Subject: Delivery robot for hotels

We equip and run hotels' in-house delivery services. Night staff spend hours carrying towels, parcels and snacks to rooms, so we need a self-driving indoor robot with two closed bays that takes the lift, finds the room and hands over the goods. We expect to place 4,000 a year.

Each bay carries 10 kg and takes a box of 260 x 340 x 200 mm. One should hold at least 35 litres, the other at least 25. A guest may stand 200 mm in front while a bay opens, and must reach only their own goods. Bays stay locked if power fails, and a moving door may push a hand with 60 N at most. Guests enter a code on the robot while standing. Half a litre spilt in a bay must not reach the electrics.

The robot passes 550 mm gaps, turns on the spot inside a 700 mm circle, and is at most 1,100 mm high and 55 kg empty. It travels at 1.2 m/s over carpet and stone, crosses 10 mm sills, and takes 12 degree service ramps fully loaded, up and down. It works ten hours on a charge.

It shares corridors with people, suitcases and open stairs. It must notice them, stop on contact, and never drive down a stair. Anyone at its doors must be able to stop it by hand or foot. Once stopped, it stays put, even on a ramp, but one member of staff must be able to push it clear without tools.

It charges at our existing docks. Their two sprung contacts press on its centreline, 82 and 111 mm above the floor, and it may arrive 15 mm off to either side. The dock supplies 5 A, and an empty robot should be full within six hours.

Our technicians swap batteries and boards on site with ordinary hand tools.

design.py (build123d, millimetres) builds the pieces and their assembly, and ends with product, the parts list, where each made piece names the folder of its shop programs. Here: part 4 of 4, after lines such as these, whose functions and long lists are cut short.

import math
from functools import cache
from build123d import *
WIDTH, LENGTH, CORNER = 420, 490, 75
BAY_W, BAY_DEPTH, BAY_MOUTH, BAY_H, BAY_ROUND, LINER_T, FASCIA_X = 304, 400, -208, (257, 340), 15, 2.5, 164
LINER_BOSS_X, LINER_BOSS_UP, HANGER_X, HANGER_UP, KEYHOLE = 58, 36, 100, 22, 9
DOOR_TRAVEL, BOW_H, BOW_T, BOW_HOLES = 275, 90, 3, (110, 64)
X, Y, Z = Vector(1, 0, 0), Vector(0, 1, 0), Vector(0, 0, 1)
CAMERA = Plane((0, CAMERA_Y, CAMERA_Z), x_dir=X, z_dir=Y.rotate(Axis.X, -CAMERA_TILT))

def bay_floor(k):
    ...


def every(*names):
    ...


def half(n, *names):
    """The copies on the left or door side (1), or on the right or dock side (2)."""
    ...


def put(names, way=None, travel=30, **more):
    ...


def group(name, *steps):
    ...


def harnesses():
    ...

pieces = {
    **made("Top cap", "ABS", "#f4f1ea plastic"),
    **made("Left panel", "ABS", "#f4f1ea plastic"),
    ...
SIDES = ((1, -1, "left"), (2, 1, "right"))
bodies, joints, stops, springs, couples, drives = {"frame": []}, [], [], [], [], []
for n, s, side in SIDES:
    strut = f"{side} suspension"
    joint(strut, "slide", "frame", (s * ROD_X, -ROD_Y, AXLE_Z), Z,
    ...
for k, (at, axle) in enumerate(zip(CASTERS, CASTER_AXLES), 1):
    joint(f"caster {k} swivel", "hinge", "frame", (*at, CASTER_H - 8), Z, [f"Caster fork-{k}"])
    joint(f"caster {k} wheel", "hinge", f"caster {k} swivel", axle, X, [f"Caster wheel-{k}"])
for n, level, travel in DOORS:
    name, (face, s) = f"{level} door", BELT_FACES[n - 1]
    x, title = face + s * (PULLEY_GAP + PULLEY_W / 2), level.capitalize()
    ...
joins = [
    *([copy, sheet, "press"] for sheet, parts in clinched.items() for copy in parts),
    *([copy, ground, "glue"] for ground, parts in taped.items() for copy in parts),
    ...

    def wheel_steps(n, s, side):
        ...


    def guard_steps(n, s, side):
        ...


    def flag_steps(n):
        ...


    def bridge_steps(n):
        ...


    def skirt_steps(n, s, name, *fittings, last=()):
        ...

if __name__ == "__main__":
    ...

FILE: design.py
    def wall_steps(n, s, side):
        out, motor = X * s, half(n, "Door motor", "Door motor shaft")
        drive = [put(motor, -out), put(half(n, "Motor screw"), out), put(f"Pulley-{n}", out), put(f"Pulley screw-{n}", Z)]
        before = []
        if s > 0:
            before = [group("lower door drive", put("Motor bracket-1"), put(every("Bracket nut"), -X), *drive)]
            drive = [put("@lower door drive", -out), put(every("Bracket screw"), out)]
        return [*before, group(
            f"{side} wall", put(f"{side.capitalize()} wall-1"), put(half(n, "Rail nut")[:4], -out), put(half(n, "Rail nut")[4:], out), put(half(n, "Sensor nut"), -X),
            put(f"Rail-{n}", out), put(half(n, "Rail screw")[:4], out),
            put(f"Rail-{n + 2}", -out), put(half(n, "Rail screw")[4:], -out), put(f"Carriage-{n}", Z, 300), put(f"Carriage-{n + 2}", -Z, 170),
            put(half(n, "Stop pin"), -X), put(half(n, "Stop pin screw"), X), put(half(n, "Door buffer"), -X),
            *drive, put(f"Idler axle-{n}", -X), put(f"Tension screw-{n}", X), put(half(n, "Idler", "Idler race"), -X), put(f"Idler screw-{n}", -X),
            put(f"Belt-{n}", in_place="wound"),  # the endless belt is looped over both pulleys with the idler slack and the set screw upward
            put(f"Belt clamp-{n}", -X), put(half(n, "End sensor"), X), put(half(n, "Sensor screw"), X), put(f"Jamb-{3 - n}", -Y))]

    def from_sides(name, way=1):
        return [put(half(n, name), X * s * way) for n, s, _ in SIDES]

    def panel_steps(n, s, side):
        return [group(f"{side} panel", put(f"{side.capitalize()} panel-1"), put(half(n, "Side sleeve"), -X * s), put(half(n, "Side hanger"), -X * s)),
                put(f"@{side} panel", path=[[0, 0, KEYHOLE], [s * 60, 0, 0]]), put(half(n, "Side lock screw"), -X * s)]

    def liner_group(level):
        return group(f"{level.lower()} liner", put(f"{level} liner-1"), put(f"{level} lip-1", -Y))

    def brace_steps(n):
        nuts = every("Brace nut")[6 * n - 6:6 * n]
        return [group(f"brace {n}", put(f"Back brace-{n}"), put(nuts[::2], X), put(nuts[1::2], -X)), put(f"@brace {n}", Y, 80)]

    order = [
        put("Floor plate-1"), put(every("Bumper nut"), Z), put(every("Drop sensor"), Z), put(every("Drop sensor screw"), Z),
        *(step for n in (1, 2) for step in (group(f"bumper {n}", put(f"Bumper-{n}"), put(f"Bumper edge-{n}", -Z)), put(f"@bumper {n}", -Z, 40))),
        put(every("Bumper screw"), -Z),
        *bridge_steps(1), *bridge_steps(2), put(every("Bridge screw"), -Z), put(every("Bridge nut") + every("Tie mount")[3:], Z),
        put(every("Chassis post", "Guide rod"), Z, 80), put(every("Post foot screw", "Rod foot screw"), -Z), put(every("Bump washer")[:4], Z, 140),
        *(step for side in SIDES for step in wheel_steps(*side)),
        *(step for side in SIDES for step in guard_steps(*side)), put(every("Guard screw"), -Z),
        put(every("Spring seat")[:4], Z, 90), put(every("Spring"), Z, 90), put(every("Bump washer")[4:], Z, 50), put(every("Spring seat")[4:], Z, 40),
        group("battery box", put("Battery box-1"), put(every("Gate nut"), Y)),
        group("deck", put("Deck-1"), put(every("Deck standoff"), -Z), put(every("Deck grommet"), Z), put(every("Tower post"), Z), put(every("Tower foot screw"), -Z),
              put("@battery box", -Z, 100), put(every("Box screw"), -Z),
              put("Tie mount-1", -X), put("Tie mount-2", X), put("Tie mount-3", -Z), put("Board rest-1", Z)),
        put("@deck", Z, 120), put(every("Post head screw", "Caster post screw"), Z),
        put(every("Rod head screw"), Z),  # tightened once the rods have found their places in the bushes
        put(every("Power board", "Wheel board", "Computer", "Fan"), Z, 90), put(every("Base board screw", "Computer screw", "Fan screw"), Z),
        group("slot cover", put("Slot cover-1"), put(every("Power switch", "Release switch"), Z)), put("@slot cover", Z, 120), put(every("Shelf screw"), Z),
        put(every("Lidar spacer"), Z), put("Neck cover-1", Z, 120), put(every("Neck screw"), -Z), put("Sill-1", Z, 40),
        *(step for side in SIDES for step in wall_steps(*side)),
        group("frame", put("Low deck-1"), *from_sides("Low deck nut", -1), put(every("Speaker nut"), Z),
              put("Cross bar-1", -Z), put(every("Cross bar screw"), Z), put(every("Cross bar nut"), -Z), put(every("Speaker"), -Z), put(every("Speaker screw"), -Z),
              put("@left wall", -X, 80), put("@right wall", X, 80), *from_sides("Low deck screw")),
        put("Cross bar-2", Z), put("@frame", Z, 40), put(every("Tower screw", "Sill screw"), Z), put(["Threshold-1"] + every("Liner pad")[:3], Z, 10),
        group("lower door", put("Lower door-1"), put("Lower bow-1", Y), put(every("Lower door screw"), Y)),
        put("@lower door", -Y, 140), put(every("Carriage screw")[8:12], X), put(every("Carriage screw")[12:] + every("Clamp screw")[2:], -X), *flag_steps(2),
        group("middle deck", put("Middle deck-1"), *from_sides("Middle deck nut", -1)),
        put("@middle deck", Y, 450), *from_sides("Middle deck screw"), put(every("Liner pad")[3:], Z, 10),
        liner_group("Upper"), put("@upper liner", path=[[0, 0, 10], [0, -470, 0]]),
        liner_group("Lower"), put("@lower liner", path=[[0, 0, 0.5], [0, -470, 0]], aside=dict.fromkeys(bodies["lower door"], [0, 0, DOOR_TRAVEL])),
        put(every("Liner screw"), Y), *brace_steps(1), *brace_steps(2), *from_sides("Brace screw"),
        group("top deck", put("Top deck-1"), *from_sides("Top deck nut", -1), put(every("Top standoff", "Camera nut", "Ledge nut"), -Z), put(every("Cap nut"), -Y),
              put(every("Cap spacer"), Z), put(every("Spacer screw"), -Z), put(every("Ball stud"), Z)),
        put("@top deck", Y, 450), *from_sides("Top deck screw"), put("Wall grommet-1", X),
        group("upper door", put("Upper door-1"), put("Upper bow-1", Y), put(every("Upper door screw"), Y)),
        put("@upper door", -Y, 140), put(every("Carriage screw")[:4] + every("Clamp screw")[:2], -X), put(every("Carriage screw")[4:8], X), *flag_steps(1),
        put("Door board-1", Z), put(every("Door board screw"), Z),
        group("camera", put("Camera bracket-1"), put("Depth camera-1", CAMERA.z_dir), put(every("Camera screw"), -CAMERA.z_dir)),
        put("@camera", Z, 50), put(every("Camera foot screw"), Z),
        *(step for side in SIDES for step in panel_steps(*side)),
        group("dock panel", put("Dock panel-1"), put("Camera trim-1", Y), put(every("Dock sleeve"), -Y), put(every("Dock hanger"), -Y)),
        put("@dock panel", path=[[0, 0, KEYHOLE], [0, 60, 0]]), put(every("Dock lock screw"), -Y),
        group("cap", put("Top cap-1"), put(every("Stud grommet"), -Z), put(["Screen-1", "Display-1"], Z, 60)),
        put("@cap", Z, 100), put(every("Cap screw"), Y),
        # Lidar, battery and skirts go on last, as they come off first in service
        put("Lidar-1", path=[[0, 0, 5], [0, 130, 0]]), put(every("Lidar screw"), -Z),
        group("gate", put("Battery gate-1"), put("Battery pad-1", Y)), put("Battery-1", -Y, 360), put("@gate", -Y, 160), put(every("Gate screw"), -Y),
        *skirt_steps(1, -1, "Door skirt", put("Stop button-1", -Y, 40), put("Stop contacts-1", Y), put("Sonar-1", Y)),
        *(group(f"bar {n}", put(f"Charging bar-{n}"), put(every("Bar stud")[2 * n - 2:2 * n], Y)) for n in (1, 2)),
        *skirt_steps(2, 1, "Dock skirt", put("@bar 1", Y), put("@bar 2", Y), put(every("Bar washer"), -Y), put(every("Bar nut"), -Y),
                     last=(put(every("Terminal washer"), -Y), put(every("Terminal nut"), -Y))),
        put(every("Foot screw"), -Z), *from_sides("Seam screw"),
    ]

    product = {
        "name": "Hotel delivery robot",
        "yearly": 4000,
        "pieces": pieces, "bodies": bodies, "joins": joins, "joints": joints, "stops": stops, "springs": springs, "couples": couples, "drives": drives,
        "rolls": {"along": [0, 1, 0], "wheels": [["left wheel", "Tyre-1"], ["right wheel", "Tyre-2"], *([f"caster {k} wheel", f"Caster wheel-{k}"] for k in range(1, 5))]},
        "tools": [{"on": bay, "at": [0, 0, bay_floor(k) + LINER_T], "payload_kg": 10} for k, bay in enumerate(("Lower liner-1", "Upper liner-1"))],
        "carries": [{"on": ["Lower liner-1"], "newtons": 100}, {"on": ["Upper liner-1"], "newtons": 100}],
        "order": order,
        "harnesses": harnesses(),
        "show": [{"move": {"roll": -500}, "seconds": 4}, {"light": True, "seconds": 0.3},
                 {"move": {"upper door": -DOOR_TRAVEL}, "seconds": 2.3}, {"move": {"upper door": 0}, "seconds": 2.3},
                 {"move": {"lower door": DOOR_TRAVEL}, "seconds": 2.3}, {"move": {"lower door": 0}, "seconds": 2.3},
                 {"move": {"roll": 0}, "seconds": 1.5}],
        "spec": {"size": [WIDTH, LENGTH, 975], "grams": 48000, "volts": 25.2, "watts": 48, "run_hours": 10},
    }
